Hello,

We supply chemistry teaching and research labs, and we need a digital hotplate magnetic stirrer that also heats vials. Our users warm vials in oil baths, which spill and leave oil on the glass. We expect to sell 5,000 a year.

It must heat and stir at least 20 vials at once, in four sizes side by side: 4, 8, 16 and 30 mL. To match our racks, the wells are 15.2, 17.8, 21.6 and 28 mm in bore and 20, 26, 31.7 and 30 mm deep. All vials of one size must lift out together while the rest stay hot. Every vial must stir. Temperature must be controlled where the vials sit, and go from 20 to 100 °C within 15 minutes. Whatever surrounds the vials comes off without tools for washing.

Used bare, the plate takes flat bases up to 115 mm across and vessels up to 15 kg, set down as much as 30 mm off centre. It must reach 300 °C and stir at 200 to 1,200 rpm. If the control fails, the plate must never pass 450 °C.

Without its leads, the base has a bench space 180 mm wide and 310 mm deep, and the plate may stand 100 mm high at most. The support for the temperature probe may overhang. It must take our bossheads for 12 mm rod, let the probe reach into a 150 mm tall beaker, and survive being used as a carrying handle, because people will do that. The complete kit may weigh 6 kg.

Supply is 230 V through a C14 inlet, and our loggers need a nine-pin serial socket. It lives in fume hoods, gets dripped on and is wiped with 70% ethanol, so we ask for IP42 and IEC 61010-1.

An instrument maker will build it. Their largest press is 63 tonnes, and one person assembles each unit at a bench with hand tools.

Regards

**Design reasoning**

Two demands pull against each other. The plate should be hot and well insulated from the case, which wants height. The stirring magnet should be close to the vials, which wants none. I settle that stack first and build the rest round it.

**Getting a magnet close to hot vials**

A set of fixed coils would stir without moving parts. But a ferrite magnet 8 mm thick, at about 0.38 T, equals 0.38 × 0.008 / 1.26e-6 = 2,400 ampere-turns. Coils would have to carry that all the time and shed its heat inside a case I am trying to keep cool. So a magnet turns on a motor: 64 × 44 × 8 mm, on a 24 V brushless motor with built-in driver, rated 1,500 rpm. The hub is turned free-cutting steel. Its 4 mm flange returns the flux under the magnet, and two low cheeks drive the magnet by its flats.

For the heater, a cast plate with a tubular element would be about 15 mm thick. A flat mica heater under a thin stack takes 5.55 mm: 0.8 mm stainless cover, 0.25 mm graphite foil, 3 mm aluminium spreader and 1.5 mm heater. The magnet then runs 17 mm below the plate's face. Nothing above it is magnetic steel, so the field passes.

A mica heater must be pressed flat or it burns out locally. Seven M4 studs are welded under the cover, one in the middle and six on a 48 mm radius. Each carries a disc spring giving 210 N, so 1.47 kN presses a 1.5 mm stainless plate against the heater. Blanking and piercing that plate in one stroke cuts 548 mm of edge: 548 × 1.5 × 450 MPa = 370 kN, or 38 tonnes. At 3 mm it would need 75, more than the press has.

**A 300 °C plate over electronics**

Three of the seven studs are long and serve as the plate's legs. At 340 °C they move outward by 17e-6 × 320 × 48 = 0.26 mm. Bolted tight, they would strain the cover and the deck, so they stand in radial slots, 6 mm long for a 4 mm leg, held down only by wave washers.

Below the heater I could pack 20 mm of ceramic fibre, but fibre soaks up spills. Instead a 5 mm felt pad sits in a drawn pan, and two polished stainless shields with air between them stand below. The top shield is closed in the middle, so the rotor never faces the hot pan.

The same pieces shed drips. The cover's skirt hangs 5.2 mm outside the pan, and the pan's rim stands 3.4 mm above the skirt's edge. The shields are Ø138 under a Ø135 cover and turn down at the rim. A stainless hood, bedded in silicone round a collar, closes the deck over the magnet, and silicone grommets seal the three leads.

The case is two aluminium die castings, mostly 2.5 to 3 mm thick. Moulded plastic would sit close to the shields, could not be earthed and would not cool the triac. At 5,000 a year a die is justified. It asks for 2° of draft and even walls, so all the upper shell's openings and posts draw vertically although the panel slopes at 25°. The tray needs one slide, for the connector wall. Threads are drilled and tapped afterwards.

Two Pt1000 sensors screw into the spreader. One serves the controller. Comparators on both are to drop a relay in the heater's supply at 406 °C, whatever the controller does. The main board is drawn bare, so this circuit is still to be designed.

**Four vial sizes on one round plate**

A full round block for each size holds only one size at a time. A single mixed block cannot give up one size and keep the rest hot. So there are four quarter blocks, with 11, 6, 4 and 4 wells: 25 in all. Their outermost wells reach 74 mm from the centre, beyond the plate's 67.5 mm. A carrier 12 mm thick therefore widens the seat, and its skirt centres it on the plate with 1 mm of play all round. With a skirt of 3.5 mm, only weight would keep it on if the kit tilts. So the skirt is 12.5 mm deep and 4 mm thick, and two stainless thumbscrews, front and rear, pass through it. Five turns in, they reach 3 mm under the cover's edge, and there they stay in use. They are drawn turned back, as for washing, when the carrier lifts off. A threaded ring on the carrier keeps the blocks together and unscrews by hand.

The price is distance: the floors of the wells lie 32 mm above the magnet.

Blocks, carrier and ring weigh 1.65 kg in 6061 aluminium. Brass would make that about 5 kg and break the mass limit. I mill the blocks. In a die casting, 1° of draft would open a 31.7 mm deep well by 1.1 mm, all of it air round the vial. The carrier and ring are turned. All are anodised, with a colour for each size.

Heating the 1.65 kg by 80 K takes 1.65 × 900 × 80 = 119 kJ, and 0.28 kg of water in full vials adds 94 kJ. At 500 W that is 7 minutes, not counting the plate itself, losses and the resistance of the dry joints, which only weight closes.

**A probe support that will be used as a handle**

A 3 mm probe drops into a hole in any block. It hangs from a holder on a 10 mm arm, clamped to a Ø12 upright at the rear corner. Along the arm, the four probe holes lie 56 to 136 mm from the upright, and the arm's travel covers 46 to 229 mm. A thumbscrew presses each rod against the far side of a wider bore.

The upright screws into a blind M10 boss and is locked by a nut. Carried by it, a 6 kg kit hangs at most 115 mm off its axis: 59 N × 0.115 m = 6.8 N m. The weakest section is the Ø7.9 thread relief, at 6,800 / 48.4 = 140 MPa, against roughly 200 MPa for 304. IEC 61010-1 loads a handle with four times the weight, which makes 560 MPa, so the rod is 17-4PH stainless, aged to 1,000 MPa. Three ribs lead this moment from the boss into the shell, one of them to the nearest case screw.

**Panel and assembly**

The controls sit in front, away from the plate. Two Ø32 moulded knobs suit gloved hands. A clear film runs unbroken over display and lamps, and raised collars under the knobs keep drips out. Motor, heater, sensors, probe, encoders, display and connectors are bought.

One person builds the hotplate upside down on its cover, then fixes it to the upper shell with the hood and grommets already in. Display, films and knobs follow. The tray takes feet, connectors, main board, motor and rotor. The shell lies beside the tray on one long earth lead while the other leads are plugged in. Four screws from below close the case. Upright, carrier with its two thumbscrews, ring, blocks, clamp, arm and probe go on last.

**Against the brief**

- Vials: 25 against 20, in the wells asked for. Met.
- One size lifts out while the rest stay: not met until the blocks have their handle. Bare, a hot block would need gloves or tongs, so each has an M5 hole between its wells, with at least 2 mm of wall and no well lost. The handle to screw in, a plastic knob on a 6 mm stainless rod 80 mm long, isn't in the model yet. It is to stay out of the blocks while they heat, so that its grip is cool. A probe in that block has to move to another first.
- Every vial stirs: not met on these figures, and my main worry. The outer wells lie well beyond the magnet's edge, where I estimate only 0.8 to 2.4 mT, against 27 mT on the bare plate. In the inner wells the field mostly alternates instead of turning. One magnet can't serve them all: several, geared together under the wells, have to be worked out and may cost height. They must find room among the legs, leads and rear case screws, and be tried with a bar in every well and in a beaker on the bare plate.
- Control where the vials sit: met for the block that holds the probe; the other three only follow it. That stays open: I have to measure how far they stray, and ask the buyer whether one controlled block is enough or each needs its own probe and heater.
- 100 °C in 15 minutes: about 7 by calculation, to be tested.
- Washing without tools: met.
- Flat base of 115 mm: met, the flat is 128.6 mm.
- 15 kg, 30 mm off centre: to be tested. The worst leg takes 110 N. Toward the gap between two legs, the third is pulled up by 12 N and can rise 0.2 mm before its wave washer is flat. The deck's sag is unproven.
- 300 °C: the top face loses about 110 W of the 500 W (0.0143 m² × 7.7 kW/m²). Met on power; evenness to be tested.
- 200 to 1,200 rpm: the motor is rated for the top; the low end, and whether the bars follow at 1,200, are to be tested.
- Never above 450 °C: not met yet. The cut-out is planned at 406 °C; its circuit is still to be designed and its overshoot tested.
- Space: the base is about 160 × 278 mm and the ring 162 mm wide. Met. Plate height 86 mm, met as drawn, with just under 14 mm left for the new stirring drive.
- Support: Ø12 rod, met. The probe reaches 190 mm below its holder, enough for the 150 mm beaker; met. As a handle, the rod holds the still weight with a factor of 1,000 / 140 = 7.1, where four is asked: met for the rod; jerks and the cast boss are to be tested. The carrier's two thumbscrews must be done up before the kit is carried.
- Mass: about 5 kg estimated, to be weighed.
- C14 inlet and serial socket: met.
- IP42, ethanol and IEC 61010-1: to be tested. The case seam has no gasket, and must get one if drips or a 1 mm wire pass it.
- Press and bench: 38 tonnes for the pressure plate, met. Assembly by one person is to be tried.

The model that follows doesn't yet have the new stirring drive, the blocks' handle, the hot lamp's circuit or the 406 °C cut-out. All four hold up its release: the drive because vials may stand unstirred, the others because someone could be hurt.

One more weakness is mine: with the mains switch off, nothing yet warns that the plate is still hot. A red lamp for this sits in the ridge, across from the green one. The battery circuit that must make it blink until the plate is below 50 °C is still to be designed.

design.py (build123d, millimetres) builds the pieces and their assembly, and ends with product, the parts list, where each made piece names the folder of its shop programs. Its other words: bodies: what moves as one, the first standing still; joins: how the copies of a body hold; joints: a tree, each at 0 in the pose drawn; after: joints that move first; holds_by: the pair that keeps a setting, or hand, or load; stops: copies that meet at the end of a range; cables: drawn only; order: each copy with the way it comes from, and how far; show: about six seconds of the product at work; comes_out: pulls right out; carries: the load of its use; yearly: how many are made in a year; spec: the ratings, loads, sizes and flows of such a product. Part 1 of 2:

FILE: design.py
"""Digital hotplate magnetic stirrer with four quarter heating blocks and a probe stand."""
from functools import cache
from math import asin, atan2, cos, degrees, dist, radians, sin, sqrt, tan

from build123d import *


UP, DOWN = (Align.CENTER, Align.CENTER, Align.MIN), (Align.CENTER, Align.CENTER, Align.MAX)
TAP_DRILL = {3: 2.5, 4: 3.3, 5: 4.2, 6: 5, 10: 8.5}
PITCH = {3: 0.5, 4: 0.7, 5: 0.8, 6: 1, 10: 1.5}


def polar(radius, angle, centre=(0, 0)):
    return centre[0] + radius * cos(radians(angle)), centre[1] + radius * sin(radians(angle))


# Housing: the top face runs from the nose up the panel, over a ridge and down a step to the deck
FRONT, NOSE, SLOPE, RIDGE, KNEE_R = -140, 28, 25, 63.5, 20
STEP_Y, DECK, REAR, REAR_LEAN = -46, 60, 122, 18
BOTTOM, HALF, CORNER, EDGE_R = 11, 78.5, 10, 1.2  # half width and corner radius at the bottom
SKIN, WALL, DRAFT, ROOT_R = 3, 2.5, 2, 0.8
KNEE = FRONT + (RIDGE - NOSE) / tan(radians(SLOPE))
PANEL = Plane((0, FRONT, NOSE), x_dir=(1, 0, 0), z_dir=(0, -sin(radians(SLOPE)), cos(radians(SLOPE))))
FLOOR, SEAM = BOTTOM + WALL, DECK - SKIN
TUB, ARCH_TOP, ARCH_FRONT, LEG_Y = 65.5, 47, -120, 112  # the waist under the side bands
GROOVES, GROOVE_W, GROOVE_DEEP = [-4 + 12 * k for k in range(6)], 5, 1.2
FEET, FOOT_D, FOOT_H = [(x, y) for y in (-127, 126) for x in (-66.5, 66.5)], 15, 7.5
FOOT_SEAT, FOOT_WASHER = 2.2, (3.3, 8.4, 1)  # a steel washer is moulded into each foot
NICHE_Y, NICHE_HALF, NICHE_WALL, NICHE_TOP = 116, 52, 1.85, 52  # 2 mm with its coat; the inlet's stepped snaps take 1.5 to 2.7
DAM_AT, DAM, LIP_PLAY = (-23, 117), (60, 2, 4), 0.6  # the dam leads spills past the mains inlet
TOWERS, TOWER_TOP = [(x, y) for y in (-36, 72) for x in (-51, 51)], 42
TRAY_EARTHS, SHELL_EARTH, EARTH_H = [(-46, 52), (-55, 40)], (-58, 8), 10  # from the inlet; on to shell and plate
BACK = Plane((0, NICHE_Y, BOTTOM), x_dir=(-1, 0, 0), z_dir=(0, cos(radians(DRAFT)), -sin(radians(DRAFT))))
INLET_AT, PROBE_SOCKET_AT, SERIAL_AT = (23, 22), (-26, 31), (-27, 12)  # on the back wall
INLET_CUT, SOCKET_D, SERIAL_CUT, SERIAL_SCREWS = (47.5, 27.5), 12, (22.2, 12.3), (-12.5, 12.5)  # IEC 60320 C14, GX12, DE-9 mounted from the front
SERIAL_PAD = (33, 3)  # thickens the wall for the threads of the jack posts

# Panel: x across, then up the slope from the nose
FILM, FILM_HALF, FILM_FRONT, FILM_REAR, FILM_R = 0.5, 75.5, 3.5, -49, 6.5
FACE_FILM = 0.25  # the clear top layer runs unbroken over display and lamps; the white layer lies under it
WINDOW_AT, WINDOW = (-31, 61), (60, 25)
PANE_OUTLINE, PANE_R, PANE_T = [(-33, -15.5), (90, -15.5), (90, -8.5), (33, -8.5), (33, 15.5), (-33, 15.5)], 1.5, 0.8  # its tail covers both lamps
KNOBS, KNOB_D, KNOB_LOW, KNOB_TOP, KNOB_RIBS = [(12, 23.5), (53, 23.5)], 32, 1.6, 12, 56
LAMPS, LAMP, LAMP_SLOT = [(x, 49) for x, _ in KNOBS], (5, 2), (5.4, 2.4)
POWER_LAMP, POWER_DOT, POWER_HOLE = (-67, 88), (-67, -56.5), 2.5
HOT_LAMP, HOT_DOT = (65, 88), (65, -56.5)  # warns of a hot plate
LAMP_TOP, KNOB_COLLAR, KNOB_HOLE = -1.8, (11, 14, 1.5), 16
ENCODER_SEAT, ENCODER_H, ENCODER_SHAFT, ENCODER_FLAT, PUSH = -5, 6.5, 15, 7, 0.5
ENCODER_PINS, ENCODER_LUGS, LUG_HOLE = [(-2.5, -7.5), (0, -7.5), (2.5, -7.5), (-2.5, 7), (2.5, 7)], [(-5.6, 0), (5.6, 0)], 2.6
LCD, LCD_FACE = (64, 29), -3.5
LCD_PINS = [(2.54 * (k - 9.5), 2 - LCD[1] / 2) for k in range(20)] + [(LCD[0] / 2 - 2, y) for y in (-1.27, 1.27)]
PCB, DISPLAY_FACE = 1.6, ENCODER_SEAT - ENCODER_H
DISPLAY_OUTLINE = [(-72, 24), (-4, 24), (-4, 13), (70, 13), (70, 92), (-72, 92)]
DISPLAY_SCREWS, DISPLAY_HEADER = [(-62, 33), (32.5, 36), (62, 72), (-45, 84)], (30, 68)

# Main board and drive
BOARD_Z = 21
BOARD_OUTLINE = [(-60, -104), (60, -104), (60, -46), (41, -46), (41, 5), (-51, 5), (-51, -8), (-41, -8), (-41, -46), (-60, -46)]
BOARD_SCREWS = [(-55, -99), (55, -99), (-55, -52), (55, -52), (36, 0), (-46, 0)]
TRIAC_AT, TRIAC_Z, TRIAC_ACCESS, TRIAC_LEGS = (11, -33), 16, 7, [(2.54, 16.5), (0, 21.5), (-2.54, 16.5)]
MAINS_IN, HEATER_OUT, TERMINAL_PITCH, HEATER_PITCH = (-4, -4), (14, -4), 7.5, 7.92
HEADERS = {"motor": (6, -56), "sensors": (43, -55), "probe": (53, -62), "serial": (-48, -62), "ribbon": (-24, -70)}
MOTOR_D, MOTOR_H, MOTOR_FLANGE, MOTOR_HOLES, MOTOR_SEAT, SHAFT_D, SHAFT_TOP = 57, 26, (64, 64, 3), 52, 43, 6, 56
HUB_LOW, HUB_D, HUB_BOSS, HUB_TOP, SET_SCREW_Z = 49, 62, 16, 61, 52.5
MAGNET_D, MAGNET_FLATS, MAGNET_H, YOKE_T, CHEEK_H = 64, 44, 8, 4, 2

# Hotplate, from the deck upward
CENTRE = (0, 39)
OPENING, COLLAR_H, BOLT_R, STUD_ANGLES = 72, 3, 48, (90, 210, 330)
HOOD_D, HOOD_H, HOOD_BED = 79.2, 11, 0.2  # the hood stands round the collar in a bed of silicone
STUDS, SHORT_STUDS = [polar(BOLT_R, a) for a in STUD_ANGLES], [(0, 0), *[polar(BOLT_R, a + 60) for a in STUD_ANGLES]]
CLAMPS, STUD_L, SHORT_STUD_L = STUDS + SHORT_STUDS, 40, 10  # seven studs clamp the heater; the three long ones are also the plate's legs
LEADS, LEAD_HOLE, STEM_D = [polar(BOLT_R, a) for a in (0, 60, 180)], 9, 4  # two sensors and the heater's lead, all behind the main board
GROMMET_HOLE, GROMMET_D, GROMMET_LIP, STUD_SLOT = 8, 12, 1.5, (6, 4.8)
SHEET, SHIELD_D, SHIELD_DROP, SHIELD_R, STUD_BOSS, SPACER = 0.6, 138, 3.5, 14, 5, 7
PAN_D, PLATE_D, COVER_H = 123, 135, 5
PAN_H, COVER_T, BEND_R = 10.5, 0.8, 2.4  # the pan's rim stands 3.4 above the cover's drip edge and 5.2 inside it
FOIL_T, SPREADER_D, SPREADER_T, HEATER_D, HEATER_T, PRESSURE_T, PAD = 0.25, 120, 3, 119, 1.5, 1.5, (116, 5)
DISC, DISC_CONE, DISC_FITTED = (4.2, 8, 0.4), 0.2, 0.45  # each disc spring is pressed 0.15 and gives 210 N
NUT = {4: (7, 3.2), 10: (16, 8.4)}
THIN_NUT, WASHER_T, M4_WASHER, WAVE_GAP, SPRING_WASHER, LUG_T, SET_SCREW_L = 2, 0.5, (4.3, 9, 0.8), 0.7, 0.8, 1.6, 5
SHIELD_Z = (DECK + STUD_BOSS, DECK + STUD_BOSS + SHEET + SPACER)
PAN_Z = SHIELD_Z[1] + SHEET + M4_WASHER[2]
PRESSURE_Z = PAN_Z + SHEET + 2 * THIN_NUT + DISC_FITTED
HEATER_Z = PRESSURE_Z + PRESSURE_T
SPREADER_Z = HEATER_Z + HEATER_T
PLATE_TOP = SPREADER_Z + SPREADER_T + FOIL_T + COVER_T
DECK_NUT_Z = SEAM - M4_WASHER[2] - WAVE_GAP  # only wave washers hold the legs down, so that they slide as the plate grows
SENSOR_THREAD, SENSOR_END, BUSH_END = SPREADER_T - 0.5, SEAM - 4, SHIELD_Z[1] - 3

# Carrier, ring and quarter blocks
CARRIER_D, CARRIER_H, CARRIER_FLANGE, CARRIER_SKIRT, FLANGE_T = 145, 12, 158, 12.5, 5
CATCH_Z, CATCH_L, CATCH_TURNS, CATCH_ANGLES = -COVER_H - 3, 8, 5, (90, 270)  # thumbscrews through the skirt, drawn turned back; these turns take them under the cover's edge
RING_D, RING_MOUTH, RING_H = 162, 157, 18.5
RING_BORE, RING_LAND, RING_LAP, RING_PITCH, RING_RELIEF = 155, 3, 4.5, 1, 1.5  # the ring screws onto the flange, M158 x 1, and flares to its mouth
BLOCK_R, BLOCK_GAP, BLOCK_NOSE, BLOCK_EDGE, WELL_LEAD = 77, 0.15, 4, 0.8, 0.5
BLOCK_FLOOR, PROBE_HOLE = 3, 3.2
BLOCK_Z = PLATE_TOP + CARRIER_H
BLOCKS = {  # bearing of the middle line; well diameter and depth; rows of wells (radius, angles to each side); probe hole; handle's hole
    "Blue": (-64, 28, 30, [(26, [0]), (60, [0, 29.5])], (43, 17), (43, -17)),
    "Red": (26, 15.2, 20, [(30, [23]), (49, [11, 33]), (66, [0, 18, 36])], (37.5, 0), (31, 0)),
    "Gold": (116, 21.6, 31.7, [(29, [0]), (62, [0, 28])], (46, 13), (46, -13)),
    "Green": (206, 17.8, 26, [(34, [22]), (63, [11, 33])], (46, 0), (54, 0)),
}

# Stand
ROD_AT, ROD_D, ROD_L, ROD_THREAD, ROD_FOOT, ROD_WASHER = (64, 110), 12, 450, 26, 48, 2  # rod 12 with an M10 foot
ARM_Z, ARM_D, ARM_L, ARM_THREAD = 303, 10, 205, 10
CLAMP, CLAMP_SPAN, CLAMP_BORES, EDGE = (60, 21, 22), 28, (13, 12), 0.8
THUMB_L, THUMB_HEAD = 16, (19, 10)
HOLDER_W, HOLDER_H, HOLDER_L, COLLAR = 22, 23, 35, (17, 4)
SHEATH_D, SHEATH_L, GRIP_AF, GRIP_H, LEAD_D, COIL_R, KNOT_R, COIL_PITCH = 3, 220, 11.5, 35, 3.2, 6, 9, 3.8
SLEEVE_D = 7
PROBE_AT = polar(BLOCKS["Green"][4][0], BLOCKS["Green"][0], CENTRE)
GRIP_Z = ARM_Z + HOLDER_H / 2 + COLLAR[1]
TIP_Z = BLOCK_Z + BLOCK_FLOOR + 0.5
REACH = sqrt(dist(ROD_AT, PROBE_AT) ** 2 - CLAMP_SPAN ** 2)
ARM_ANGLE = degrees(atan2(ROD_AT[1] - PROBE_AT[1], ROD_AT[0] - PROBE_AT[0]) + asin(CLAMP_SPAN / dist(ROD_AT, PROBE_AT)))


def about_plate(points):
    return [(CENTRE[0] + x, CENTRE[1] + y) for x, y in points]


def on_panel(x, up, out=0):
    return PANEL.from_local_coords((x, up, out))


MOTOR_POSTS = about_plate([(x * MOTOR_HOLES / 2, y * MOTOR_HOLES / 2) for x in (-1, 1) for y in (-1, 1)])
# Tapped holes of the castings: mouth, way in, thread, length of thread, depth of drill
TRAY_TAPS = [
    *[((*p, FOOT_H), (0, 0, 1), 3, FLOOR - FOOT_H + 1, FLOOR - FOOT_H + 2) for p in FEET],
    *[((*p, BOARD_Z), (0, 0, -1), 3, 6, 7.5) for p in BOARD_SCREWS],
    *[((*p, MOTOR_SEAT), (0, 0, -1), 3, 7, 9) for p in MOTOR_POSTS],
    ((*TRIAC_AT, TRIAC_Z), (0, 0, -1), 3, TRIAC_Z - BOTTOM + 1, TRIAC_Z - BOTTOM + 2),
    *[((*p, FLOOR + EARTH_H), (0, 0, -1), 4, 9, 10.5) for p in TRAY_EARTHS],
    *[(tuple(BACK.from_local_coords((SERIAL_AT[0] + x, SERIAL_AT[1], 0))), tuple(-BACK.z_dir), 3, 6, 7.5) for x in SERIAL_SCREWS],
]
SHELL_TAPS = [
    *[((*p, TOWER_TOP), (0, 0, 1), 4, 11, 13) for p in TOWERS],
    *[(tuple(on_panel(*p, DISPLAY_FACE)), tuple(PANEL.z_dir), 3, 6, 7.5) for p in DISPLAY_SCREWS],
    ((*SHELL_EARTH, SEAM - EARTH_H), (0, 0, 1), 4, 8, 9.5),
    ((*ROD_AT, DECK), (0, 0, -1), 10, DECK - ROD_FOOT + 2.5, DECK - ROD_FOOT + 5),
]


def tapered(outline, z, height, angle=DRAFT):
    """The outline at z, raised by height; a positive angle widens it upward."""
    with BuildPart() as body:
        with BuildSketch(Plane.XY.offset(z)):
            add(outline)
        extrude(amount=height)
        draft(body.faces().filter_by(Axis.Z, reverse=True), Plane.XY.offset(z), -angle)
    return body.part


def boss(points, z0, z1, d, mode=Mode.ADD, angle=DRAFT, foot=ROOT_R):
    """Drafted bosses or cores that stand on z0 and have the diameter d at their free end z1; a boss has a radius at its foot."""
    height = abs(z1 - z0)
    with BuildPart(mode=Mode.PRIVATE) as body:
        Cone(d / 2 + height * tan(radians(angle)), d / 2, height, align=UP)
        if foot and mode == Mode.ADD:
            Cylinder(d + 5, 1, align=DOWN)
            fillet(body.edges().filter_by(GeomType.CIRCLE).group_by(Axis.Z)[1].sort_by(SortBy.RADIUS)[0], foot)
            split(bisect_by=Plane.XY)
    with Locations(*[Plane((*p, z0), z_dir=(0, 0, z1 - z0)) for p in points]):
        add(body.part, mode=mode)


def tap(holes):
    for mouth, way, thread, length, depth in holes:
        with Locations(Plane(mouth, z_dir=way)):
            Cylinder(thread / 2, length, align=UP, mode=Mode.SUBTRACT)
            Cylinder(TAP_DRILL[thread] / 2, depth, align=UP, mode=Mode.SUBTRACT)


@cache
def under(depth):
    """All that lies deeper than depth under the top and rear faces of the housing."""
    lead, low = 60, -40
    with BuildPart() as body:
        with BuildSketch(Plane.YZ) as side:
            Polygon((FRONT - lead, low), (REAR + (DECK - low) * tan(radians(REAR_LEAN)), low), (REAR, DECK), (STEP_Y + RIDGE - DECK, DECK),
                    (STEP_Y, RIDGE), (KNEE, RIDGE), (FRONT - lead, NOSE - lead * tan(radians(SLOPE))), align=None)
            fillet(side.vertices().sort_by_distance((KNEE, RIDGE, 0))[0], KNEE_R)
            fillet(side.vertices().filter_by(lambda v: v.X > STEP_Y - 1 and v.Y > 0), SKIN + 0.5)
            if depth:
                offset(amount=-depth)
        extrude(amount=2 * HALF, both=True)
    return body.part


@cache
def plan(inset):
    """The drafted outline of the housing."""
    with BuildSketch() as outline:
        with Locations((0, FRONT + 0.5 + inset)):
            RectangleRounded(2 * (HALF - inset), 320, CORNER - inset, align=(Align.CENTER, Align.MIN))
    return tapered(outline.sketch, BOTTOM, 60)


def niche(grow=0):
    """The recess for the connectors."""
    with BuildSketch() as outline:
        Polygon((-NICHE_HALF, NICHE_Y), (NICHE_HALF, NICHE_Y), (NICHE_HALF + 4, NICHE_Y + 60), (-NICHE_HALF - 4, NICHE_Y + 60), align=None)
        fillet(outline.vertices(), 2)
        if grow:
            offset(amount=grow)
    return tapered(outline.sketch, BOTTOM, 60, -DRAFT)


def tray_body(inset, back):
    """The tray as a solid (inset 0), or the room in it: a narrow tub between two arched side bands."""
    rise = ARCH_TOP - BOTTOM
    with BuildPart() as body:
        add(plan(inset))
        with BuildSketch(Plane.YZ) as arch:
            Polygon((ARCH_FRONT, 0), (LEG_Y, 0), (LEG_Y, BOTTOM), (LEG_Y - 15, ARCH_TOP), (ARCH_FRONT + rise / tan(radians(SLOPE)), ARCH_TOP), (ARCH_FRONT, BOTTOM), align=None)
            fillet(arch.vertices().group_by(Axis.Y)[-1], 2)
            if inset:
                offset(amount=inset)
        extrude(amount=2 * HALF, both=True, mode=Mode.SUBTRACT)
        with BuildSketch(mode=Mode.PRIVATE) as tub:
            Rectangle(2 * (TUB - inset), 2 * (LEG_Y + 16))
        add(tapered(tub.sketch, BOTTOM, 60))
        add(niche(back), mode=Mode.SUBTRACT)
        if inset:
            split(bisect_by=Plane.XY.offset(FLOOR))
            fillet(body.faces().sort_by(Axis.Z)[0].edges(), ROOT_R)
    return body.part


def d_shape(width, height):
    with BuildSketch(mode=Mode.PRIVATE) as outline:
        Trapezoid(width, height, 80)
        fillet(outline.vertices(), 2)
    return outline.sketch


def back_openings():
    with BuildPart() as cores:
        with BuildSketch(BACK.offset(1)):
            with Locations(INLET_AT):
                RectangleRounded(*INLET_CUT, 2)
            with Locations(PROBE_SOCKET_AT):
                Circle(SOCKET_D / 2 + 0.15)
        extrude(amount=NICHE_WALL + 1, dir=-BACK.z_dir)
        with BuildSketch(BACK.offset(-NICHE_WALL - SERIAL_PAD[1])):
            with Locations(SERIAL_AT):
                add(d_shape(*SERIAL_CUT))
        extrude(amount=NICHE_WALL + SERIAL_PAD[1] + 1, taper=-1)
    return cores.part


@cache
def tray_casting():
    with BuildPart() as tray:
        add(tray_body(0, 0))
        add(tray_body(WALL, NICHE_WALL), mode=Mode.SUBTRACT)
        add(under(SKIN), mode=Mode.INTERSECT)
        with BuildSketch(mode=Mode.PRIVATE) as groove:
            Rectangle(6, GROOVE_W)
        with Locations(*[(side * (TUB - GROOVE_DEEP + 3), y) for side in (-1, 1) for y in GROOVES]):
            add(tapered(groove.sketch, BOTTOM, ARCH_TOP - BOTTOM, -DRAFT), mode=Mode.SUBTRACT)
        boss(FEET, BOTTOM, FOOT_H, 10)
        boss(TOWERS, FLOOR, TOWER_TOP, 14)  # hollow towers for the case screws
        boss(TOWERS, BOTTOM, TOWER_TOP - SKIN, 9, Mode.SUBTRACT)
        with Locations(*[(*p, TOWER_TOP) for p in TOWERS]):
            Hole(2.25)
        boss(BOARD_SCREWS, FLOOR, BOARD_Z, 6.5)
        boss(MOTOR_POSTS, FLOOR, MOTOR_SEAT, 6)
        boss(TRAY_EARTHS, FLOOR, FLOOR + EARTH_H, 8)
        with Locations((TRIAC_AT[0], TRIAC_AT[1] + 3.5, FLOOR)):  # the triac's heat sink
            Box(13, 16, TRIAC_Z - FLOOR, align=UP)
        with BuildSketch(mode=Mode.PRIVATE) as pad:
            with Locations((-SERIAL_AT[0], NICHE_Y - NICHE_WALL - SERIAL_PAD[1] + 0.1)):
                Rectangle(SERIAL_PAD[0], SERIAL_PAD[1] + 1.5, align=(Align.CENTER, Align.MIN))
        add(tapered(pad.sketch, FLOOR, SERIAL_AT[1] + 2, -DRAFT))
        add(back_openings(), mode=Mode.SUBTRACT)
    return tray.part


def make_lower_tray():
    with BuildPart() as tray:
        add(tray_casting())
        tap(TRAY_TAPS)
    return tray.part


def film_outline(grow):
    """The outline of the overlay, square to the panel at the front and to the ridge at the rear."""
    size = (2 * (FILM_HALF + grow), 150, FILM_R + grow)
    with BuildPart() as body:
        with BuildSketch(PANEL):
            with Locations((0, FILM_FRONT - grow)):
                RectangleRounded(*size, align=(Align.CENTER, Align.MIN))
        extrude(amount=20, both=True)
        with BuildSketch():
            with Locations((0, FILM_REAR + grow)):
                RectangleRounded(*size, align=(Align.CENTER, Align.MAX))
        extrude(amount=RIDGE + 5, mode=Mode.INTERSECT)
        add(under(FILM), mode=Mode.SUBTRACT)
    return body.part


def apron_notch():
    with BuildSketch() as outline:
        with Locations((0, NICHE_Y - 4)):
            Rectangle(2 * NICHE_HALF + 2, 80, align=(Align.CENTER, Align.MIN))
    return tapered(outline.sketch, BOTTOM, NICHE_TOP - BOTTOM, -DRAFT)


def stud_slots():  # radial slots keep the plate centred while it grows
    with BuildPart() as slots:
        with BuildSketch(Plane.XY.offset(SEAM)):
            with Locations(CENTRE), PolarLocations(BOLT_R, len(STUDS), STUD_ANGLES[0]):
                SlotOverall(*STUD_SLOT)
        extrude(amount=SKIN + STUD_BOSS, taper=-DRAFT)
    return slots.part


def pane_outline(grow=0):
    with BuildSketch() as outline:
        Polygon(*PANE_OUTLINE, align=None)
        fillet(outline.vertices(), PANE_R)
        if grow:
            offset(amount=grow)
    return outline.sketch


@cache
def shell_casting():
    with BuildPart() as lip:  # locates the shell in the tray
        add(plan(WALL + LIP_PLAY))
        with BuildSketch():
            with Locations((0, FRONT + 5.5)):
                RectangleRounded(2 * (HALF - 4.3), 320, CORNER - 4.3, align=(Align.CENTER, Align.MIN))
            with Locations((0, LEG_Y - 20)):
                Rectangle(200, 200, align=(Align.CENTER, Align.MIN))
        extrude(amount=80, mode=Mode.SUBTRACT)
        add(under(SKIN), mode=Mode.INTERSECT)
        add(under(SKIN + 2.5), mode=Mode.SUBTRACT)
    with BuildPart() as posts:  # carry the display board
        with BuildSketch(mode=Mode.PRIVATE) as post:
            SlotOverall(9, 6, rotation=90)
        for p in DISPLAY_SCREWS:
            with Locations(on_panel(*p, DISPLAY_FACE) + (0, -1.2, -4)):
                add(tapered(post.sketch, 0, 20))
        split(bisect_by=PANEL.offset(DISPLAY_FACE))
        add(under(SKIN), mode=Mode.INTERSECT)
    with BuildPart() as ribs:  # lead the upright's moment to the nearest case screw and to the apron
        for end in (TOWERS[-1], (ROD_AT[0], REAR + 6), (ROD_AT[0] - 36, ROD_AT[1])):
            with BuildSketch(mode=Mode.PRIVATE) as rib:
                SlotCenterPoint((Vector(ROD_AT) + end) / 2, end, 1.8)
            add(tapered(rib.sketch, SEAM - 8, 9))
        add(under(SKIN), mode=Mode.INTERSECT)
    with BuildPart() as shell:
        add(plan(0))
        add(under(0), mode=Mode.INTERSECT)
        fillet([e for f in shell.faces() if f.normal_at().Z > 0.2 for e in f.edges() if e.center().Z > BOTTOM + 1
                and (abs(e.center().X) > HALF / 2 or e.center().Y < FRONT + 2)], EDGE_R)
        add(under(SKIN), mode=Mode.SUBTRACT)
        add(apron_notch(), mode=Mode.SUBTRACT)
        add([lip.part, posts.part, ribs.part])
        boss(TOWERS, SEAM, TOWER_TOP, 8)
        boss([SHELL_EARTH], SEAM, SEAM - EARTH_H, 8)
        boss([ROD_AT], SEAM, ROD_FOOT - 3, 17)
        boss([ROD_AT], ROD_FOOT - 3, ROD_FOOT - 9, 12.5, foot=0)  # keeps the upright's hole blind
        boss([CENTRE], DECK, DECK + COLLAR_H, OPENING + 4)  # the collar that the hood stands round
        boss([CENTRE], DECK + COLLAR_H, DECK, OPENING, Mode.SUBTRACT)
        for points, bore in (([CENTRE], OPENING), (about_plate(LEADS), GROMMET_HOLE)):
            with Locations(*[(*p, DECK) for p in points]):
                Cylinder(bore / 2, SKIN, align=DOWN, mode=Mode.SUBTRACT)
        boss(about_plate(STUDS), DECK, SHIELD_Z[0], 10)
        add(stud_slots(), mode=Mode.SUBTRACT)
        with BuildSketch(mode=Mode.PRIVATE) as dam:
            with Locations(DAM_AT):
                SlotOverall(*DAM[:2])
        add(tapered(dam.sketch, DECK, DAM[2], -DRAFT))
        add(film_outline(0.2), mode=Mode.SUBTRACT)
        with BuildSketch(PANEL.offset(-FILM - PANE_T)):  # rebate for the window
            with Locations((WINDOW_AT[0], WINDOW_AT[1] - 0.2)):
                add(pane_outline(0.5))
        extrude(amount=2, dir=(0, 0, 1), mode=Mode.SUBTRACT)
        with BuildSketch(PANEL.offset(-SKIN / 2)):
            with Locations(WINDOW_AT):
                RectangleRounded(WINDOW[0] + 2, WINDOW[1] + 2, 1)
            with Locations(*LAMPS):
                RectangleRounded(LAMP[0] + 1.5, LAMP[1] + 2.5, 1)
        extrude(amount=2.5, dir=(0, 0, 1), both=True, mode=Mode.SUBTRACT)
        for d, depth, mode in ((KNOB_COLLAR[1], 3, Mode.ADD), (KNOB_COLLAR[0], 6, Mode.SUBTRACT)):  # collars under the knobs keep drips out
            with BuildSketch(Plane(PANEL.origin + (0, 0, KNOB_COLLAR[2]), PANEL.x_dir, PANEL.z_dir)):
                with Locations(*KNOBS):
                    Circle(d / 2)
            extrude(amount=depth, dir=(0, 0, -1), mode=mode)
        with Locations(*[(*p, RIDGE - FILM) for p in (POWER_DOT, HOT_DOT)]):
            Hole(POWER_HOLE / 2 + 0.5, SKIN)
    return shell.part


def make_upper_shell():
    with BuildPart() as shell:
        add(shell_casting())
        tap(SHELL_TAPS)
    return shell.part


def make_overlay():
    with BuildPart() as film:
        add(film_outline(0))
        add(under(FACE_FILM), mode=Mode.INTERSECT)
        with BuildSketch(PANEL):
            with Locations(WINDOW_AT):
                RectangleRounded(*WINDOW, 1)
            with Locations(*LAMPS):
                Rectangle(*LAMP_SLOT)
            with Locations(*KNOBS):
                Circle(KNOB_HOLE / 2)
        extrude(amount=2, both=True, mode=Mode.SUBTRACT)
        with Locations(*[(*p, RIDGE) for p in (POWER_DOT, HOT_DOT)]):
            Hole(POWER_HOLE / 2, 2)
    return film.part


def make_face_film():
    with BuildPart() as film:
        add(film_outline(0))
        add(under(0), mode=Mode.INTERSECT)
        add(under(FACE_FILM), mode=Mode.SUBTRACT)
        with Locations(PANEL), Locations(*KNOBS):
            Hole(KNOB_HOLE / 2, 2)
    return film.part


def make_window():
    return extrude(pane_outline(), PANE_T)


def make_knob():
    height, shaft_end = KNOB_TOP - KNOB_LOW, ENCODER_SEAT + ENCODER_SHAFT - KNOB_LOW
    with BuildPart() as knob:
        Cone(KNOB_D / 2, KNOB_D / 2 - height * tan(radians(DRAFT)), height, align=UP)
        chamfer(knob.edges().group_by(Axis.Z)[-1], 1)
        with PolarLocations(KNOB_D / 2 + 0.3, KNOB_RIBS):
            Cylinder(0.75, 2.5 * height, rotation=(0, -DRAFT, 0), mode=Mode.SUBTRACT)
        boss([(0, 0)], 0, shaft_end, KNOB_D - 5.5, Mode.SUBTRACT)  # cored from behind
        fillet(knob.edges().filter_by_position(Axis.Z, shaft_end - 0.1, shaft_end + 0.1).filter_by(GeomType.CIRCLE), 1)
        boss([(0, 0)], shaft_end, shaft_end - ENCODER_FLAT + 0.3, 8.2, foot=0.5)
        with BuildSketch(Plane.XY.offset(shaft_end)):  # three crush ribs grip the 6 mm shaft and its 4.5 mm flat
            Circle(3.05)
            split(bisect_by=Plane.XZ.offset(-1.55))
            with Locations((0, 1.85), polar(3.35, 210), polar(3.35, 330)):
                Circle(0.5, mode=Mode.SUBTRACT)
        extrude(amount=-ENCODER_FLAT, taper=-0.55, mode=Mode.SUBTRACT)
    return knob.part


def board(outline, screws, holes):
    with BuildPart() as laminate:
        with BuildSketch() as sketch:
            Polygon(*outline, align=None)
            fillet(sketch.vertices(), 2)
            for (x, y), d in [*[(p, 3.2) for p in screws], *holes]:
                with Locations((x, y)):
                    Circle(d / 2, mode=Mode.SUBTRACT)
        extrude(amount=PCB)
    return laminate.part


def shifted(points, by):
    return [(by[0] + x, by[1] + y) for x, y in points]


LED_LEGS = [(-1.27, 0), (1.27, 0)]


def make_main_board():
    return board(BOARD_OUTLINE, BOARD_SCREWS, [(TRIAC_AT, TRIAC_ACCESS), *[(p, 1.1) for p in shifted(TRIAC_LEGS, TRIAC_AT)]])


def make_display_board():
    pins = shifted(LCD_PINS, WINDOW_AT) + [p for at in KNOBS for p in shifted(ENCODER_PINS, at)] + [p for at in (*LAMPS, POWER_LAMP, HOT_LAMP) for p in shifted(LED_LEGS, at)]
    lugs = [p for at in KNOBS for p in shifted(ENCODER_LUGS, at)]
    return board(DISPLAY_OUTLINE, DISPLAY_SCREWS, [*[(p, 1) for p in pins], *[(p, LUG_HOLE) for p in lugs]])


HUB_H, HUB_BORE, HUB_SLOT = HUB_TOP - HUB_LOW, SHAFT_TOP - HUB_LOW, MAGNET_FLATS + 0.2
HUB_TAPS = [((0, 0, HUB_H), (0, 0, -1), 4, HUB_H - HUB_BORE, HUB_H - HUB_BORE), ((HUB_BOSS / 2, 0, SET_SCREW_Z - HUB_LOW), (-1, 0, 0), 4, 7, 8.5)]


def make_rotor_hub():  # its steel flange is the magnet's yoke, and the shaft's end meets the floor of its bore
    with BuildPart() as hub:
        with BuildSketch(Plane.XZ):
            Polygon((SHAFT_D / 2, 0), (HUB_BOSS / 2 - BREAK, 0), (HUB_BOSS / 2, BREAK), (HUB_BOSS / 2, HUB_H - YOKE_T), (HUB_D / 2, HUB_H - YOKE_T), (HUB_D / 2, HUB_H + CHEEK_H),
                    (0, HUB_H + CHEEK_H), (0, HUB_BORE), (SHAFT_D / 2 - 0.1, HUB_BORE), (SHAFT_D / 2 - 0.1, HUB_BORE - 0.5), (SHAFT_D / 2, HUB_BORE - 0.5), align=None)
        revolve(axis=Axis.Z)
        with Locations((0, 0, HUB_H)):  # the cheeks turn the magnet by its flats
            Box(MAGNET_D, HUB_SLOT, CHEEK_H, align=UP, mode=Mode.SUBTRACT)
        tap(HUB_TAPS)
    return hub.part


def pierce(holes):
    for points, d in holes:
        with Locations(*points):
            Cylinder(d / 2, 40, mode=Mode.SUBTRACT)


def disc(d, thickness, holes):
    with BuildPart() as blank:
        Cylinder(d / 2, thickness, align=UP)
        pierce(holes)
    return blank.part


def cup(d, height, radius):
    """A round solid on z = 0 with a rounded bottom edge."""
    with BuildPart() as body:
        Cylinder(d / 2, height, align=UP)
        fillet(body.edges().group_by(Axis.Z)[0], radius)
    return body.part


SHIELD_FLAT = SHIELD_D / 2 - sqrt((SHIELD_R + SHEET) ** 2 - (SHIELD_R - SHIELD_DROP + SHEET) ** 2)
PAN_HOLES = [(LEADS, LEAD_HOLE), (STUDS, 5)]  # with room for the legs to move outward
SHIELD_HOLES = [*PAN_HOLES, ([(0, 0)], HOOD_D + 3)]
SPREADER_HOLES, SPREADER_TAPS = [(CLAMPS, 6.5)], [((*p, 0), (0, 0, 1), 3, SPREADER_T + 1, SPREADER_T + 2) for p in LEADS[:2]]
PRESSURE_HOLES = [(CLAMPS, 4.5), (LEADS, 8)]


def dish(holes):
    with BuildPart() as shield:
        with BuildSketch(Plane.XZ):
            with BuildLine():
                flat = Line((0, SHEET / 2), (SHIELD_FLAT, SHEET / 2))
                JernArc(flat @ 1, (1, 0), SHIELD_R + SHEET / 2, -60)
            trace(line_width=SHEET)
        revolve(axis=Axis.Z)
        Cylinder(SHIELD_D / 2, 2 * SHIELD_R, mode=Mode.INTERSECT)
        pierce(holes)
    return shield.part


def make_heat_shield():
    return dish(SHIELD_HOLES)


def make_top_shield():  # closed in the middle, so that the rotor never faces the hot pan
    return dish(PAN_HOLES)


def drawn(d, height, thickness, holes=()):
    """A drawn cup that stands on z = 0."""
    with BuildPart() as shell:
        add(cup(d, height, BEND_R + thickness))
        with Locations((0, 0, thickness)):
            add(cup(d - 2 * thickness, height, BEND_R), mode=Mode.SUBTRACT)
        pierce(holes)
    return shell.part


def make_pan():
    return drawn(PAN_D, PAN_H, SHEET, PAN_HOLES)


def make_plate_cover():  # drawn face down
    return drawn(PLATE_D, COVER_H, COVER_T)


def make_rotor_hood():  # closes the deck over the magnet
    return drawn(HOOD_D, HOOD_H, SHEET)


def make_heat_spreader():
    with BuildPart() as spreader:
        add(disc(SPREADER_D, SPREADER_T, SPREADER_HOLES))
        tap(SPREADER_TAPS)
    return spreader.part


def make_pressure_plate():  # takes the springs' force and presses the whole heater against the spreader
    return disc(HEATER_D, PRESSURE_T, PRESSURE_HOLES)


def turned(*profile):
    """A piece of revolution from its (radius, z) corners."""
    with BuildPart() as piece:
        with BuildSketch(Plane.XZ):
            Polygon(*profile, align=None)
        revolve(axis=Axis.Z)
    return piece.part


CARRIER_RECESS, BREAK, RING_UNDERCUT = PLATE_D + 2, 0.5, CARRIER_FLANGE + 0.4  # a cold carrier goes on a hot plate


def make_carrier():
    recess, body, flange = CARRIER_RECESS / 2, CARRIER_D / 2, CARRIER_FLANGE / 2
    with BuildPart() as carrier:
        add(turned((0, 0), (recess, 0), (recess, BREAK - CARRIER_SKIRT), (recess + BREAK, -CARRIER_SKIRT), (body - BREAK, -CARRIER_SKIRT), (body, BREAK - CARRIER_SKIRT),
                   (body, CARRIER_H - FLANGE_T), (flange - BREAK, CARRIER_H - FLANGE_T), (flange, CARRIER_H - FLANGE_T + BREAK), (flange, CARRIER_H - BREAK), (flange - BREAK, CARRIER_H), (0, CARRIER_H)))
        tap([((*polar(body + 1, a), CATCH_Z), (*polar(-1, a), 0), 5, 6, 6) for a in CATCH_ANGLES])
    return carrier.part


def make_retaining_ring():
    bore, mouth, seat, undercut, outer, top = RING_BORE / 2, RING_MOUTH / 2, CARRIER_FLANGE / 2, RING_UNDERCUT / 2, RING_D / 2, RING_H - RING_LAP
    return turned((bore, 0), (undercut, 0), (undercut, -RING_RELIEF), (seat, -RING_RELIEF), (seat, -RING_LAP), (outer - BREAK, -RING_LAP), (outer, BREAK - RING_LAP),
                  (outer, top - BREAK), (outer - BREAK, top), (mouth + BREAK, top), (mouth, top - BREAK), (bore, RING_LAND))


def wells(colour):
    return [polar(radius, a) for radius, angles in BLOCKS[colour][3] for a in sorted({side * a for a in angles for side in (-1, 1)})]


def block_outline():
    with BuildSketch() as quarter:
        Circle(BLOCK_R)
        with Locations((BLOCK_GAP * sqrt(2), 0)):
            Rectangle(BLOCK_R, BLOCK_R, rotation=-45, align=(Align.MIN, Align.MIN), mode=Mode.INTERSECT)
        split(bisect_by=Plane.YZ.offset(BLOCK_NOSE))
        fillet(quarter.vertices(), 1.2)
    return quarter.sketch


def make_block(colour):
    _, d, depth, _, probe, handle = BLOCKS[colour]
    with BuildPart() as block:
        with BuildSketch():
            add(block_outline())
        extrude(amount=depth + BLOCK_FLOOR)
        chamfer(block.edges().group_by(Axis.Z)[-1], BLOCK_EDGE)
        with Locations(Plane.XY.offset(depth + BLOCK_FLOOR)):
            with Locations(*wells(colour)):  # for 4, 8, 16 and 30 ml vials
                CounterSinkHole(d / 2, d / 2 + WELL_LEAD, depth, 90)
            with Locations(polar(*probe)):
                CounterSinkHole(PROBE_HOLE / 2, PROBE_HOLE / 2 + WELL_LEAD, depth, 90)
        tap([((*polar(*handle), depth + BLOCK_FLOOR), (0, 0, -1), 5, 10, 12)])  # for the screw-in handle
    return block.part


def rod_profile(d, length, thread, thread_length):
    """A rod whose threaded end stands on z = 0, with a relief under the shoulder."""
    root, relief = thread / 2 - 0.7 * PITCH[thread], 2 * PITCH[thread]
    return [(0, 0), (root, 0), (thread / 2, thread / 2 - root), (thread / 2, thread_length - relief), (root, thread_length - relief), (root, thread_length),
            (d / 2 - BREAK, thread_length), (d / 2, thread_length + BREAK), (d / 2, length - BREAK), (d / 2 - BREAK, length), (0, length)]


def make_upright():
    return turned(*rod_profile(ROD_D, ROD_L, 10, ROD_THREAD))


def make_arm():
    return turned(*rod_profile(ARM_D, ARM_L + ARM_THREAD, 6, ARM_THREAD))


ROD_BORE_X, ARM_BORE_X = (CLAMP_SPAN + CLAMP_BORES[0] - ROD_D) / 2, -(CLAMP_SPAN + CLAMP_BORES[1] - ARM_D) / 2
CLAMP_TAPS = [((side * CLAMP[0] / 2, 0, 0), (-side, 0, 0), 5, 13, 15) for side in (1, -1)]
HOLDER_TAPS = [((HOLDER_L, 0, 0), (-1, 0, 0), 6, ARM_THREAD + 2, ARM_THREAD + 5)]


def clamp_outline():
    return RectangleRounded(*CLAMP[:2], 1.2, mode=Mode.PRIVATE)


def make_cross_clamp():
    """Each thumbscrew presses its rod against the far side of a wider bore."""
    outline = clamp_outline()
    with BuildPart() as clamp:
        extrude(outline, CLAMP[2] / 2, both=True)
        chamfer(clamp.faces().filter_by(Axis.Z).edges(), EDGE)
        with Locations((ROD_BORE_X, 0, 0)):
            Cylinder(CLAMP_BORES[0] / 2, CLAMP[2], mode=Mode.SUBTRACT)
        with Locations((ARM_BORE_X, 0, 0)):
            Cylinder(CLAMP_BORES[1] / 2, CLAMP[1], rotation=(90, 0, 0), mode=Mode.SUBTRACT)
        tap(CLAMP_TAPS)
    return clamp.part


def holder_outline():
    with BuildSketch() as outline:
        Circle(HOLDER_W / 2)
        Rectangle(HOLDER_L, HOLDER_W, align=(Align.MIN, Align.CENTER))
        fillet(outline.vertices().group_by(Axis.X)[-1], 1)
    return outline.sketch


def make_probe_holder():
    with BuildPart() as holder:
        extrude(holder_outline(), HOLDER_H / 2, both=True)
        chamfer(holder.faces().filter_by(Axis.Z).edges(), BREAK)
        with Locations((0, 0, HOLDER_H / 2)):
            Cylinder(COLLAR[0] / 2, COLLAR[1], align=UP)
        with Locations((0, 0, HOLDER_H / 2 + COLLAR[1])):
            CounterSinkHole(PROBE_HOLE / 2, PROBE_HOLE / 2 + 1, counter_sink_angle=90)
        tap(HOLDER_TAPS)
    return holder.part


def make_probe_grip():
    with BuildPart() as grip:
        with BuildSketch():
            RegularPolygon(GRIP_AF / 2 + 0.3, 6, major_radius=False, rotation=30)
        extrude(amount=GRIP_H, taper=0.6)
        chamfer(grip.edges().group_by(Axis.Z)[-1], 1)
        Cone(SLEEVE_D / 2 + 0.47, SLEEVE_D / 2 + 0.15, GRIP_H, align=UP, mode=Mode.SUBTRACT)  # the sensor's sleeve is potted in
    return grip.part


# Bought parts
def make_probe_sensor():
    tip = TIP_Z - GRIP_Z
    return turned((0, tip), (SHEATH_D / 2 - 0.5, tip), (SHEATH_D / 2, tip + 0.5), (SHEATH_D / 2, tip + SHEATH_L), (SLEEVE_D / 2, tip + SHEATH_L),
                  (SLEEVE_D / 2, GRIP_H + 1), (2, GRIP_H + 3), (0, GRIP_H + 3))


def make_thumbscrew(length=THUMB_L):
    with BuildPart() as screw:
        Cylinder(THUMB_HEAD[0] / 2, THUMB_HEAD[1], align=UP)
        chamfer(screw.edges().filter_by(GeomType.CIRCLE), 0.6)
        with PolarLocations(THUMB_HEAD[0] / 2 + 0.3, 20):
            Cylinder(0.7, THUMB_HEAD[1], align=UP, mode=Mode.SUBTRACT)
        Cylinder(2.5, length, align=DOWN)
        chamfer(screw.edges().group_by(Axis.Z)[0], BREAK)
    return screw.part


def make_pan_screw(d, length):
    head, height = {3: (5.6, 2.4), 4: (8, 3.1)}[d]
    with BuildPart() as screw:
        Cylinder(head / 2, height, align=UP)
        fillet(screw.edges().group_by(Axis.Z)[-1], 0.55 * height)
        Cylinder(d / 2, length, align=DOWN)
        with Locations((0, 0, height)), PolarLocations(0, 2, angular_range=180):
            Box(d, d / 5, height / 2, align=DOWN, mode=Mode.SUBTRACT)
    return screw.part


def make_magnet_screw():
    with BuildPart() as screw:
        add(turned((0, -12), (2, -12), (2, -2.48), (4.48, 0), (0, 0)))
        with BuildSketch():
            RegularPolygon(1.25, 6, major_radius=False)
        extrude(amount=-1.5, mode=Mode.SUBTRACT)
    return screw.part


def make_set_screw():
    with BuildPart() as screw:
        add(turned((0, -SET_SCREW_L), (1.5, -SET_SCREW_L), (2, 0.5 - SET_SCREW_L), (2, 0), (0, 0)))
        with BuildSketch():
            RegularPolygon(1, 6, major_radius=False)
        extrude(amount=-1.5, mode=Mode.SUBTRACT)
    return screw.part


def make_nut(d, flats, height):
    with BuildPart() as nut:
        with BuildSketch():
            RegularPolygon(flats / 2, 6, major_radius=False)
        extrude(amount=height)
        add(turned((d / 2, 0), (flats / 2, 0), (0.6 * flats, 0.06 * flats), (0.6 * flats, height - 0.06 * flats), (flats / 2, height), (d / 2, height)), mode=Mode.INTERSECT)
    return nut.part


def make_sleeve(bore, d, length):
    return disc(d, length, [([(0, 0)], bore)])


def make_foot():
    with BuildPart() as foot:
        Cylinder(FOOT_D / 2, FOOT_H, align=UP)
        fillet(foot.edges().group_by(Axis.Z)[0], 0.6)
        with Locations(Plane.XY.reverse()):
            CounterBoreHole(FOOT_WASHER[0] / 2, 3.4, FOOT_H - FOOT_SEAT)
        with Locations((0, 0, FOOT_H - FOOT_SEAT)):
            Cylinder(FOOT_WASHER[1] / 2, FOOT_WASHER[2], align=UP, mode=Mode.SUBTRACT)
    return foot.part


def make_grommet():  # pushed in from above; its bore is drawn free, 0.8 under the stem or lead that it seals
    bore, neck, rim = STEM_D / 2 - 0.4, GROMMET_HOLE / 2, GROMMET_D / 2
    return turned((bore, -2), (neck - 0.5, -2), (neck + 0.8, -0.5), (neck + 0.8, 0), (neck, 0), (neck, SKIN), (rim, SKIN), (rim - 1, SKIN + GROMMET_LIP), (bore, SKIN + GROMMET_LIP))


def make_disc_spring():  # drawn free
    bore, rim, thickness = DISC[0] / 2, DISC[1] / 2, DISC[2]
    return turned((rim, 0), (rim, thickness), (bore, thickness + DISC_CONE), (bore, DISC_CONE))


def make_toothed_washer():
    with BuildPart() as washer:
        add(make_sleeve(4.3, 8, WASHER_T))
        with PolarLocations(4, 11):
            Box(1.8, 0.6, 2, mode=Mode.SUBTRACT)
    return washer.part


def make_spring_washer():
    with BuildPart() as washer:
        add(make_sleeve(3.1, 6.2, SPRING_WASHER))
        Box(4, 0.4, 4, align=(Align.MIN, Align.CENTER, Align.CENTER), mode=Mode.SUBTRACT)
    return washer.part


def make_weld_stud(length):
    return turned((0, 0), (2.75, 0), (2.75, 1), (2, 1), (2, length - 0.4), (1.6, length), (0, length))


def make_heater():
    with BuildPart() as heater:
        add(disc(HEATER_D, HEATER_T, [*SPREADER_HOLES, (LEADS[:2], 8)]))
        with Locations(LEADS[2]):  # the sleeved lead is potted in a ceramic bush, which takes it through the pan
            Cylinder(3.5, HEATER_Z - BUSH_END, align=DOWN)
    return heater.part


def make_graphite_foil():  # gives, and so fills what unevenness is left between spreader and cover
    return disc(SPREADER_D, FOIL_T, SPREADER_HOLES)


def make_insulation_pad():  # a little thicker than its room
    return disc(*PAD, [(LEADS, LEAD_HOLE), (CLAMPS, 9)])


def make_plate_sensor():
    with BuildPart() as sensor:
        Cylinder(1.5, SENSOR_THREAD, align=UP)
        with BuildSketch():
            RegularPolygon(3, 6, major_radius=False)
        extrude(amount=-5)
        Cylinder(STEM_D / 2, SPREADER_Z - SENSOR_END, align=DOWN)
    return sensor.part


def make_motor():
    with BuildPart() as motor:
        with BuildSketch():
            RectangleRounded(*MOTOR_FLANGE[:2], 5)
            with GridLocations(MOTOR_HOLES, MOTOR_HOLES, 2, 2):
                Circle(1.7, mode=Mode.SUBTRACT)
        extrude(amount=MOTOR_FLANGE[2])
        Cylinder(MOTOR_D / 2, MOTOR_H, align=DOWN)
        Cylinder(10, MOTOR_FLANGE[2] + 1.5, align=UP)
        with Locations((MOTOR_D / 2, 0, -6)):  # driver and socket
            Box(14, 20, 8)
        with Locations((0, 0, -20)):
            Cylinder(SHAFT_D / 2 + 0.02, 30, align=UP, mode=Mode.SUBTRACT)
    return motor.part


def make_motor_shaft():
    with BuildPart() as shaft:
        with Locations((0, 0, SHAFT_TOP - MOTOR_SEAT)):
            Cylinder(SHAFT_D / 2 - 0.01, SHAFT_TOP - MOTOR_SEAT + 20, align=DOWN)
            chamfer(shaft.edges().group_by(Axis.Z)[-1], 0.6)
            with Locations((SHAFT_D / 2, 0)):
                Box(1, SHAFT_D, 8, align=DOWN, mode=Mode.SUBTRACT)
    return shaft.part


def make_magnet():
    with BuildPart() as magnet:
        with BuildSketch():
            Circle(MAGNET_D / 2)
            Rectangle(MAGNET_D, MAGNET_FLATS, mode=Mode.INTERSECT)
        extrude(amount=MAGNET_H)
        with Locations((0, 0, MAGNET_H)):
            CounterSinkHole(2.2, 4.48, counter_sink_angle=90)
    return magnet.part


def make_triac():
    with BuildPart() as triac:
        with Locations((0, 5, 0)):
            Box(10, 15.6, 1.3, align=UP)
        with Locations((0, 8.3, 0)):
            Box(10, 9, 4.5, align=UP)
        Hole(1.8)
        for x, y in TRIAC_LEGS:
            with Locations((x, y, 2.4)):
                Box(0.8, y - 12, 0.5, align=(Align.CENTER, Align.MAX, Align.MIN))
                Box(0.8, 0.5, 6, align=UP)
    return triac.part


def make_encoder_body():
    with BuildPart() as body:
        Box(12, 13.2, ENCODER_H, align=DOWN)
        with Locations(*[(*p, -ENCODER_H) for p in ENCODER_LUGS]):
            Box(0.6, 2.1, 3, align=DOWN)
        for x, y in ENCODER_PINS:
            with Locations((x, 0.85 * y, 1.5 - ENCODER_H)):
                Box(0.8, 0.3 * abs(y), 0.4)
            with Locations((x, y, 1.7 - ENCODER_H)):
                Box(0.8, 0.4, 5.2, align=DOWN)
        Cylinder(3.5, 5, align=UP)
        with Locations((0, 0, -3)):
            Cylinder(2.55, 8, align=UP, mode=Mode.SUBTRACT)
    return body.part


def make_encoder_shaft():
    with BuildPart() as shaft:
        add(turned((0, PUSH - 3), (2.5, PUSH - 3), (2.5, 5.05 + PUSH), (3, 5.05 + PUSH), (3, ENCODER_SHAFT - 0.5), (2.5, ENCODER_SHAFT), (0, ENCODER_SHAFT)))
        with Locations((0, 4.5, ENCODER_SHAFT)):
            Box(6, 6, ENCODER_FLAT, align=DOWN, mode=Mode.SUBTRACT)
    return shaft.part


def make_lcd():
    with BuildPart() as lcd:
        Box(*LCD, LCD_FACE - DISPLAY_FACE, align=UP)
        with Locations(*LCD_PINS):
            Box(0.6, 0.3, 3.5, align=DOWN)
    return lcd.part


def make_lamp():
    with BuildPart() as lamp:
        Box(*LAMP, 7, align=DOWN)
        with Locations(*LED_LEGS):
            Box(0.5, 0.5, LAMP_TOP + 3.5 - DISPLAY_FACE, align=DOWN)
    return lamp.part


def make_power_lamp():
    with BuildPart() as lamp:
        Cylinder(1.5, 5.2, align=UP)
        fillet(lamp.edges().group_by(Axis.Z)[-1], 1.4)
        Cylinder(1.9, 1, align=UP)
        with Locations(*LED_LEGS):
            Box(0.5, 0.5, 4, align=DOWN)
    return lamp.part


INLET_TABS = {"L": (-7, -15.5), "N": (7, -15.5), "E": (0, -11.5), "L in": (-4, 10.5), "N in": (4, 10.5), "L out": (-4, 17.5), "N out": (4, 17.5)}

def make_inlet():
    with BuildPart() as inlet:
        with BuildSketch():
            RectangleRounded(31, 51.5, 2)
        extrude(amount=3)
        with BuildSketch():
            RectangleRounded(INLET_CUT[1] - 0.4, INLET_CUT[0] - 0.4, 2.3)
        extrude(amount=-24)
        with BuildSketch(Plane.XY.offset(3)):
            with Locations((0, -13.5)):
                Polygon((-12.3, -8.3), (12.3, -8.3), (12.3, 3.3), (7.3, 8.3), (-7.3, 8.3), (-12.3, 3.3), align=None)
        extrude(amount=-16.5, mode=Mode.SUBTRACT)
        for pin, length in (("L", 12), ("N", 12), ("E", 15)):  # the earth makes first and breaks last
            with Locations((*INLET_TABS[pin], -13.5)):
                Box(2, 4, length, align=UP)
        with Locations(*[(*p, -24) for p in INLET_TABS.values()]):
            Box(0.8, 4.8, 8, align=DOWN)
        with Locations((0, 14, 3)):
            Box(19.2, 13, 18, mode=Mode.SUBTRACT)
        with BuildSketch(Plane.XZ):  # snaps with a step for each 0.3 mm of wall
            steps = [(13.7 + 0.3 * (k + up), -1.8 - 0.3 * k) for k in range(4) for up in (-1, 0)]
            Polygon((13.25, -1.8), (13.25, -9), *steps[::-1], align=None)
            mirror(about=Plane.YZ)
        extrude(amount=4, both=True)
        with BuildSketch(Plane.XY.offset(3)):  # fuse drawer
            Rectangle(24, 8)
            Rectangle(23, 7, mode=Mode.SUBTRACT)
        extrude(amount=-1.5, mode=Mode.SUBTRACT)
    return inlet.part


def make_rocker():
    with BuildPart() as rocker:
        with BuildSketch(Plane.XZ):
            Polygon((-8.2, -3), (8.2, -3), (8.8, 3.2), (0, 1.8), (-8.8, 3.2), align=None)
        extrude(amount=6.3, both=True)
    return rocker.part


def make_probe_socket():
    return turned((0, -10), (2, -10), (2, -6.5), (6, -6.5), (6, -2), (7.5, -2), (7.5, 0), (6, 0), (6, 9.5), (4.8, 9.5), (4.8, 1), (0, 1))


def make_probe_plug():
    return turned((0, 1), (4.65, 1), (4.65, 9.5), (6, 9.5), (6, 4.5), (7.5, 4.5), (7.5, 13), (6.5, 13), (6.5, 24), (4.5, 27), (4.5, 35), (0, 35))


def make_serial_socket():
    with BuildPart() as socket:
        with BuildSketch():
            RectangleRounded(30.8, 12.5, 1)
            with Locations(*[(x, 0) for x in SERIAL_SCREWS]):
                Circle(1.6, mode=Mode.SUBTRACT)
        extrude(amount=0.8)
        with BuildSketch():
            add(d_shape(17, 7.9))
            with Locations(*[(1.385 * k, 1.42 if k % 2 else -1.42) for k in range(-4, 5)]):
                Circle(0.55, mode=Mode.SUBTRACT)
        extrude(amount=6.8)
        with BuildSketch():
            add(d_shape(20, 10.7))
        extrude(amount=-8)
    return socket.part


def make_jack_post():
    with BuildPart() as post:
        with BuildSketch():
            RegularPolygon(2.4, 6, major_radius=False)
            Circle(1.2, mode=Mode.SUBTRACT)
        extrude(amount=5)
        Cylinder(1.5, 6, align=DOWN)
    return post.part


def make_ring_terminal():
    with BuildPart() as terminal:
        with BuildSketch():
            Circle(4)
            Rectangle(8, 4, align=(Align.MIN, Align.CENTER))
            Circle(2.15, mode=Mode.SUBTRACT)
        extrude(amount=LUG_T)
        with Locations(Plane.YZ.offset(7)), Locations((0, 2.1)):
            Cylinder(2.1, 7, align=UP)
    return terminal.part


# Places
FLIP = Rot(180, 0, 0)
PLATE = Pos(*CENTRE)
FACE = PANEL.location
INLET = BACK.location * Pos(*INLET_AT) * Rot(0, 0, 90)
SOCKET = BACK.location * Pos(*PROBE_SOCKET_AT, -NICHE_WALL)
SERIAL = BACK.location * Pos(*SERIAL_AT)
HOLDER = Pos(*PROBE_AT, ARM_Z) * Rot(0, 0, ARM_ANGLE)
CROSS = HOLDER * Pos(REACH, -CLAMP_SPAN / 2) * Rot(0, 0, -90)
THUMBS = [CROSS * Pos(side * ((CLAMP_SPAN + d) / 2 + THUMB_L), 0) * Rot(0, 90 * side, 0) for side, d in ((1, ROD_D), (-1, ARM_D))]
CATCHES = [PLATE * Pos(*polar(CARRIER_D / 2 + CATCH_TURNS * PITCH[5], a), PLATE_TOP + CATCH_Z) * Rot(0, 0, a) * Rot(0, 90, 0) for a in CATCH_ANGLES]
# Each earth point has a toothed washer on its bare face, under the terminal; the lead to the plate shares the shell's screw
EARTH_POINTS = [*[Pos(*p, FLOOR + EARTH_H) * Rot(0, 0, a) for p, a in zip(TRAY_EARTHS, (45, 270))], Pos(*SHELL_EARTH, SEAM - EARTH_H) * Rot(0, 0, 90) * FLIP,
                PLATE * Pos(*STUDS[1], DECK_NUT_Z - 2 * THIN_NUT) * Rot(0, 0, 265) * FLIP]
LUGS = [*[place * Pos(0, 0, WASHER_T) for place in EARTH_POINTS], EARTH_POINTS[2] * Pos(0, 0, WASHER_T + LUG_T) * Rot(0, 0, 180)]

if __name__ == "__main__":
    m3x6, m3x8, m4x10, m4x12 = make_pan_screw(3, 6), make_pan_screw(3, 8), make_pan_screw(4, 10), make_pan_screw(4, 12)
    foot, knob, m4_washer, lamp, lug = make_foot(), make_knob(), make_sleeve(*M4_WASHER), make_lamp(), make_ring_terminal()
    encoder, shaft, thumbscrew, thin_nut = make_encoder_body(), make_encoder_shaft(), make_thumbscrew(), make_nut(4, NUT[4][0], THIN_NUT)
    assembly = Compound(children=[
        Location() * make_lower_tray(),  # Lower tray-1
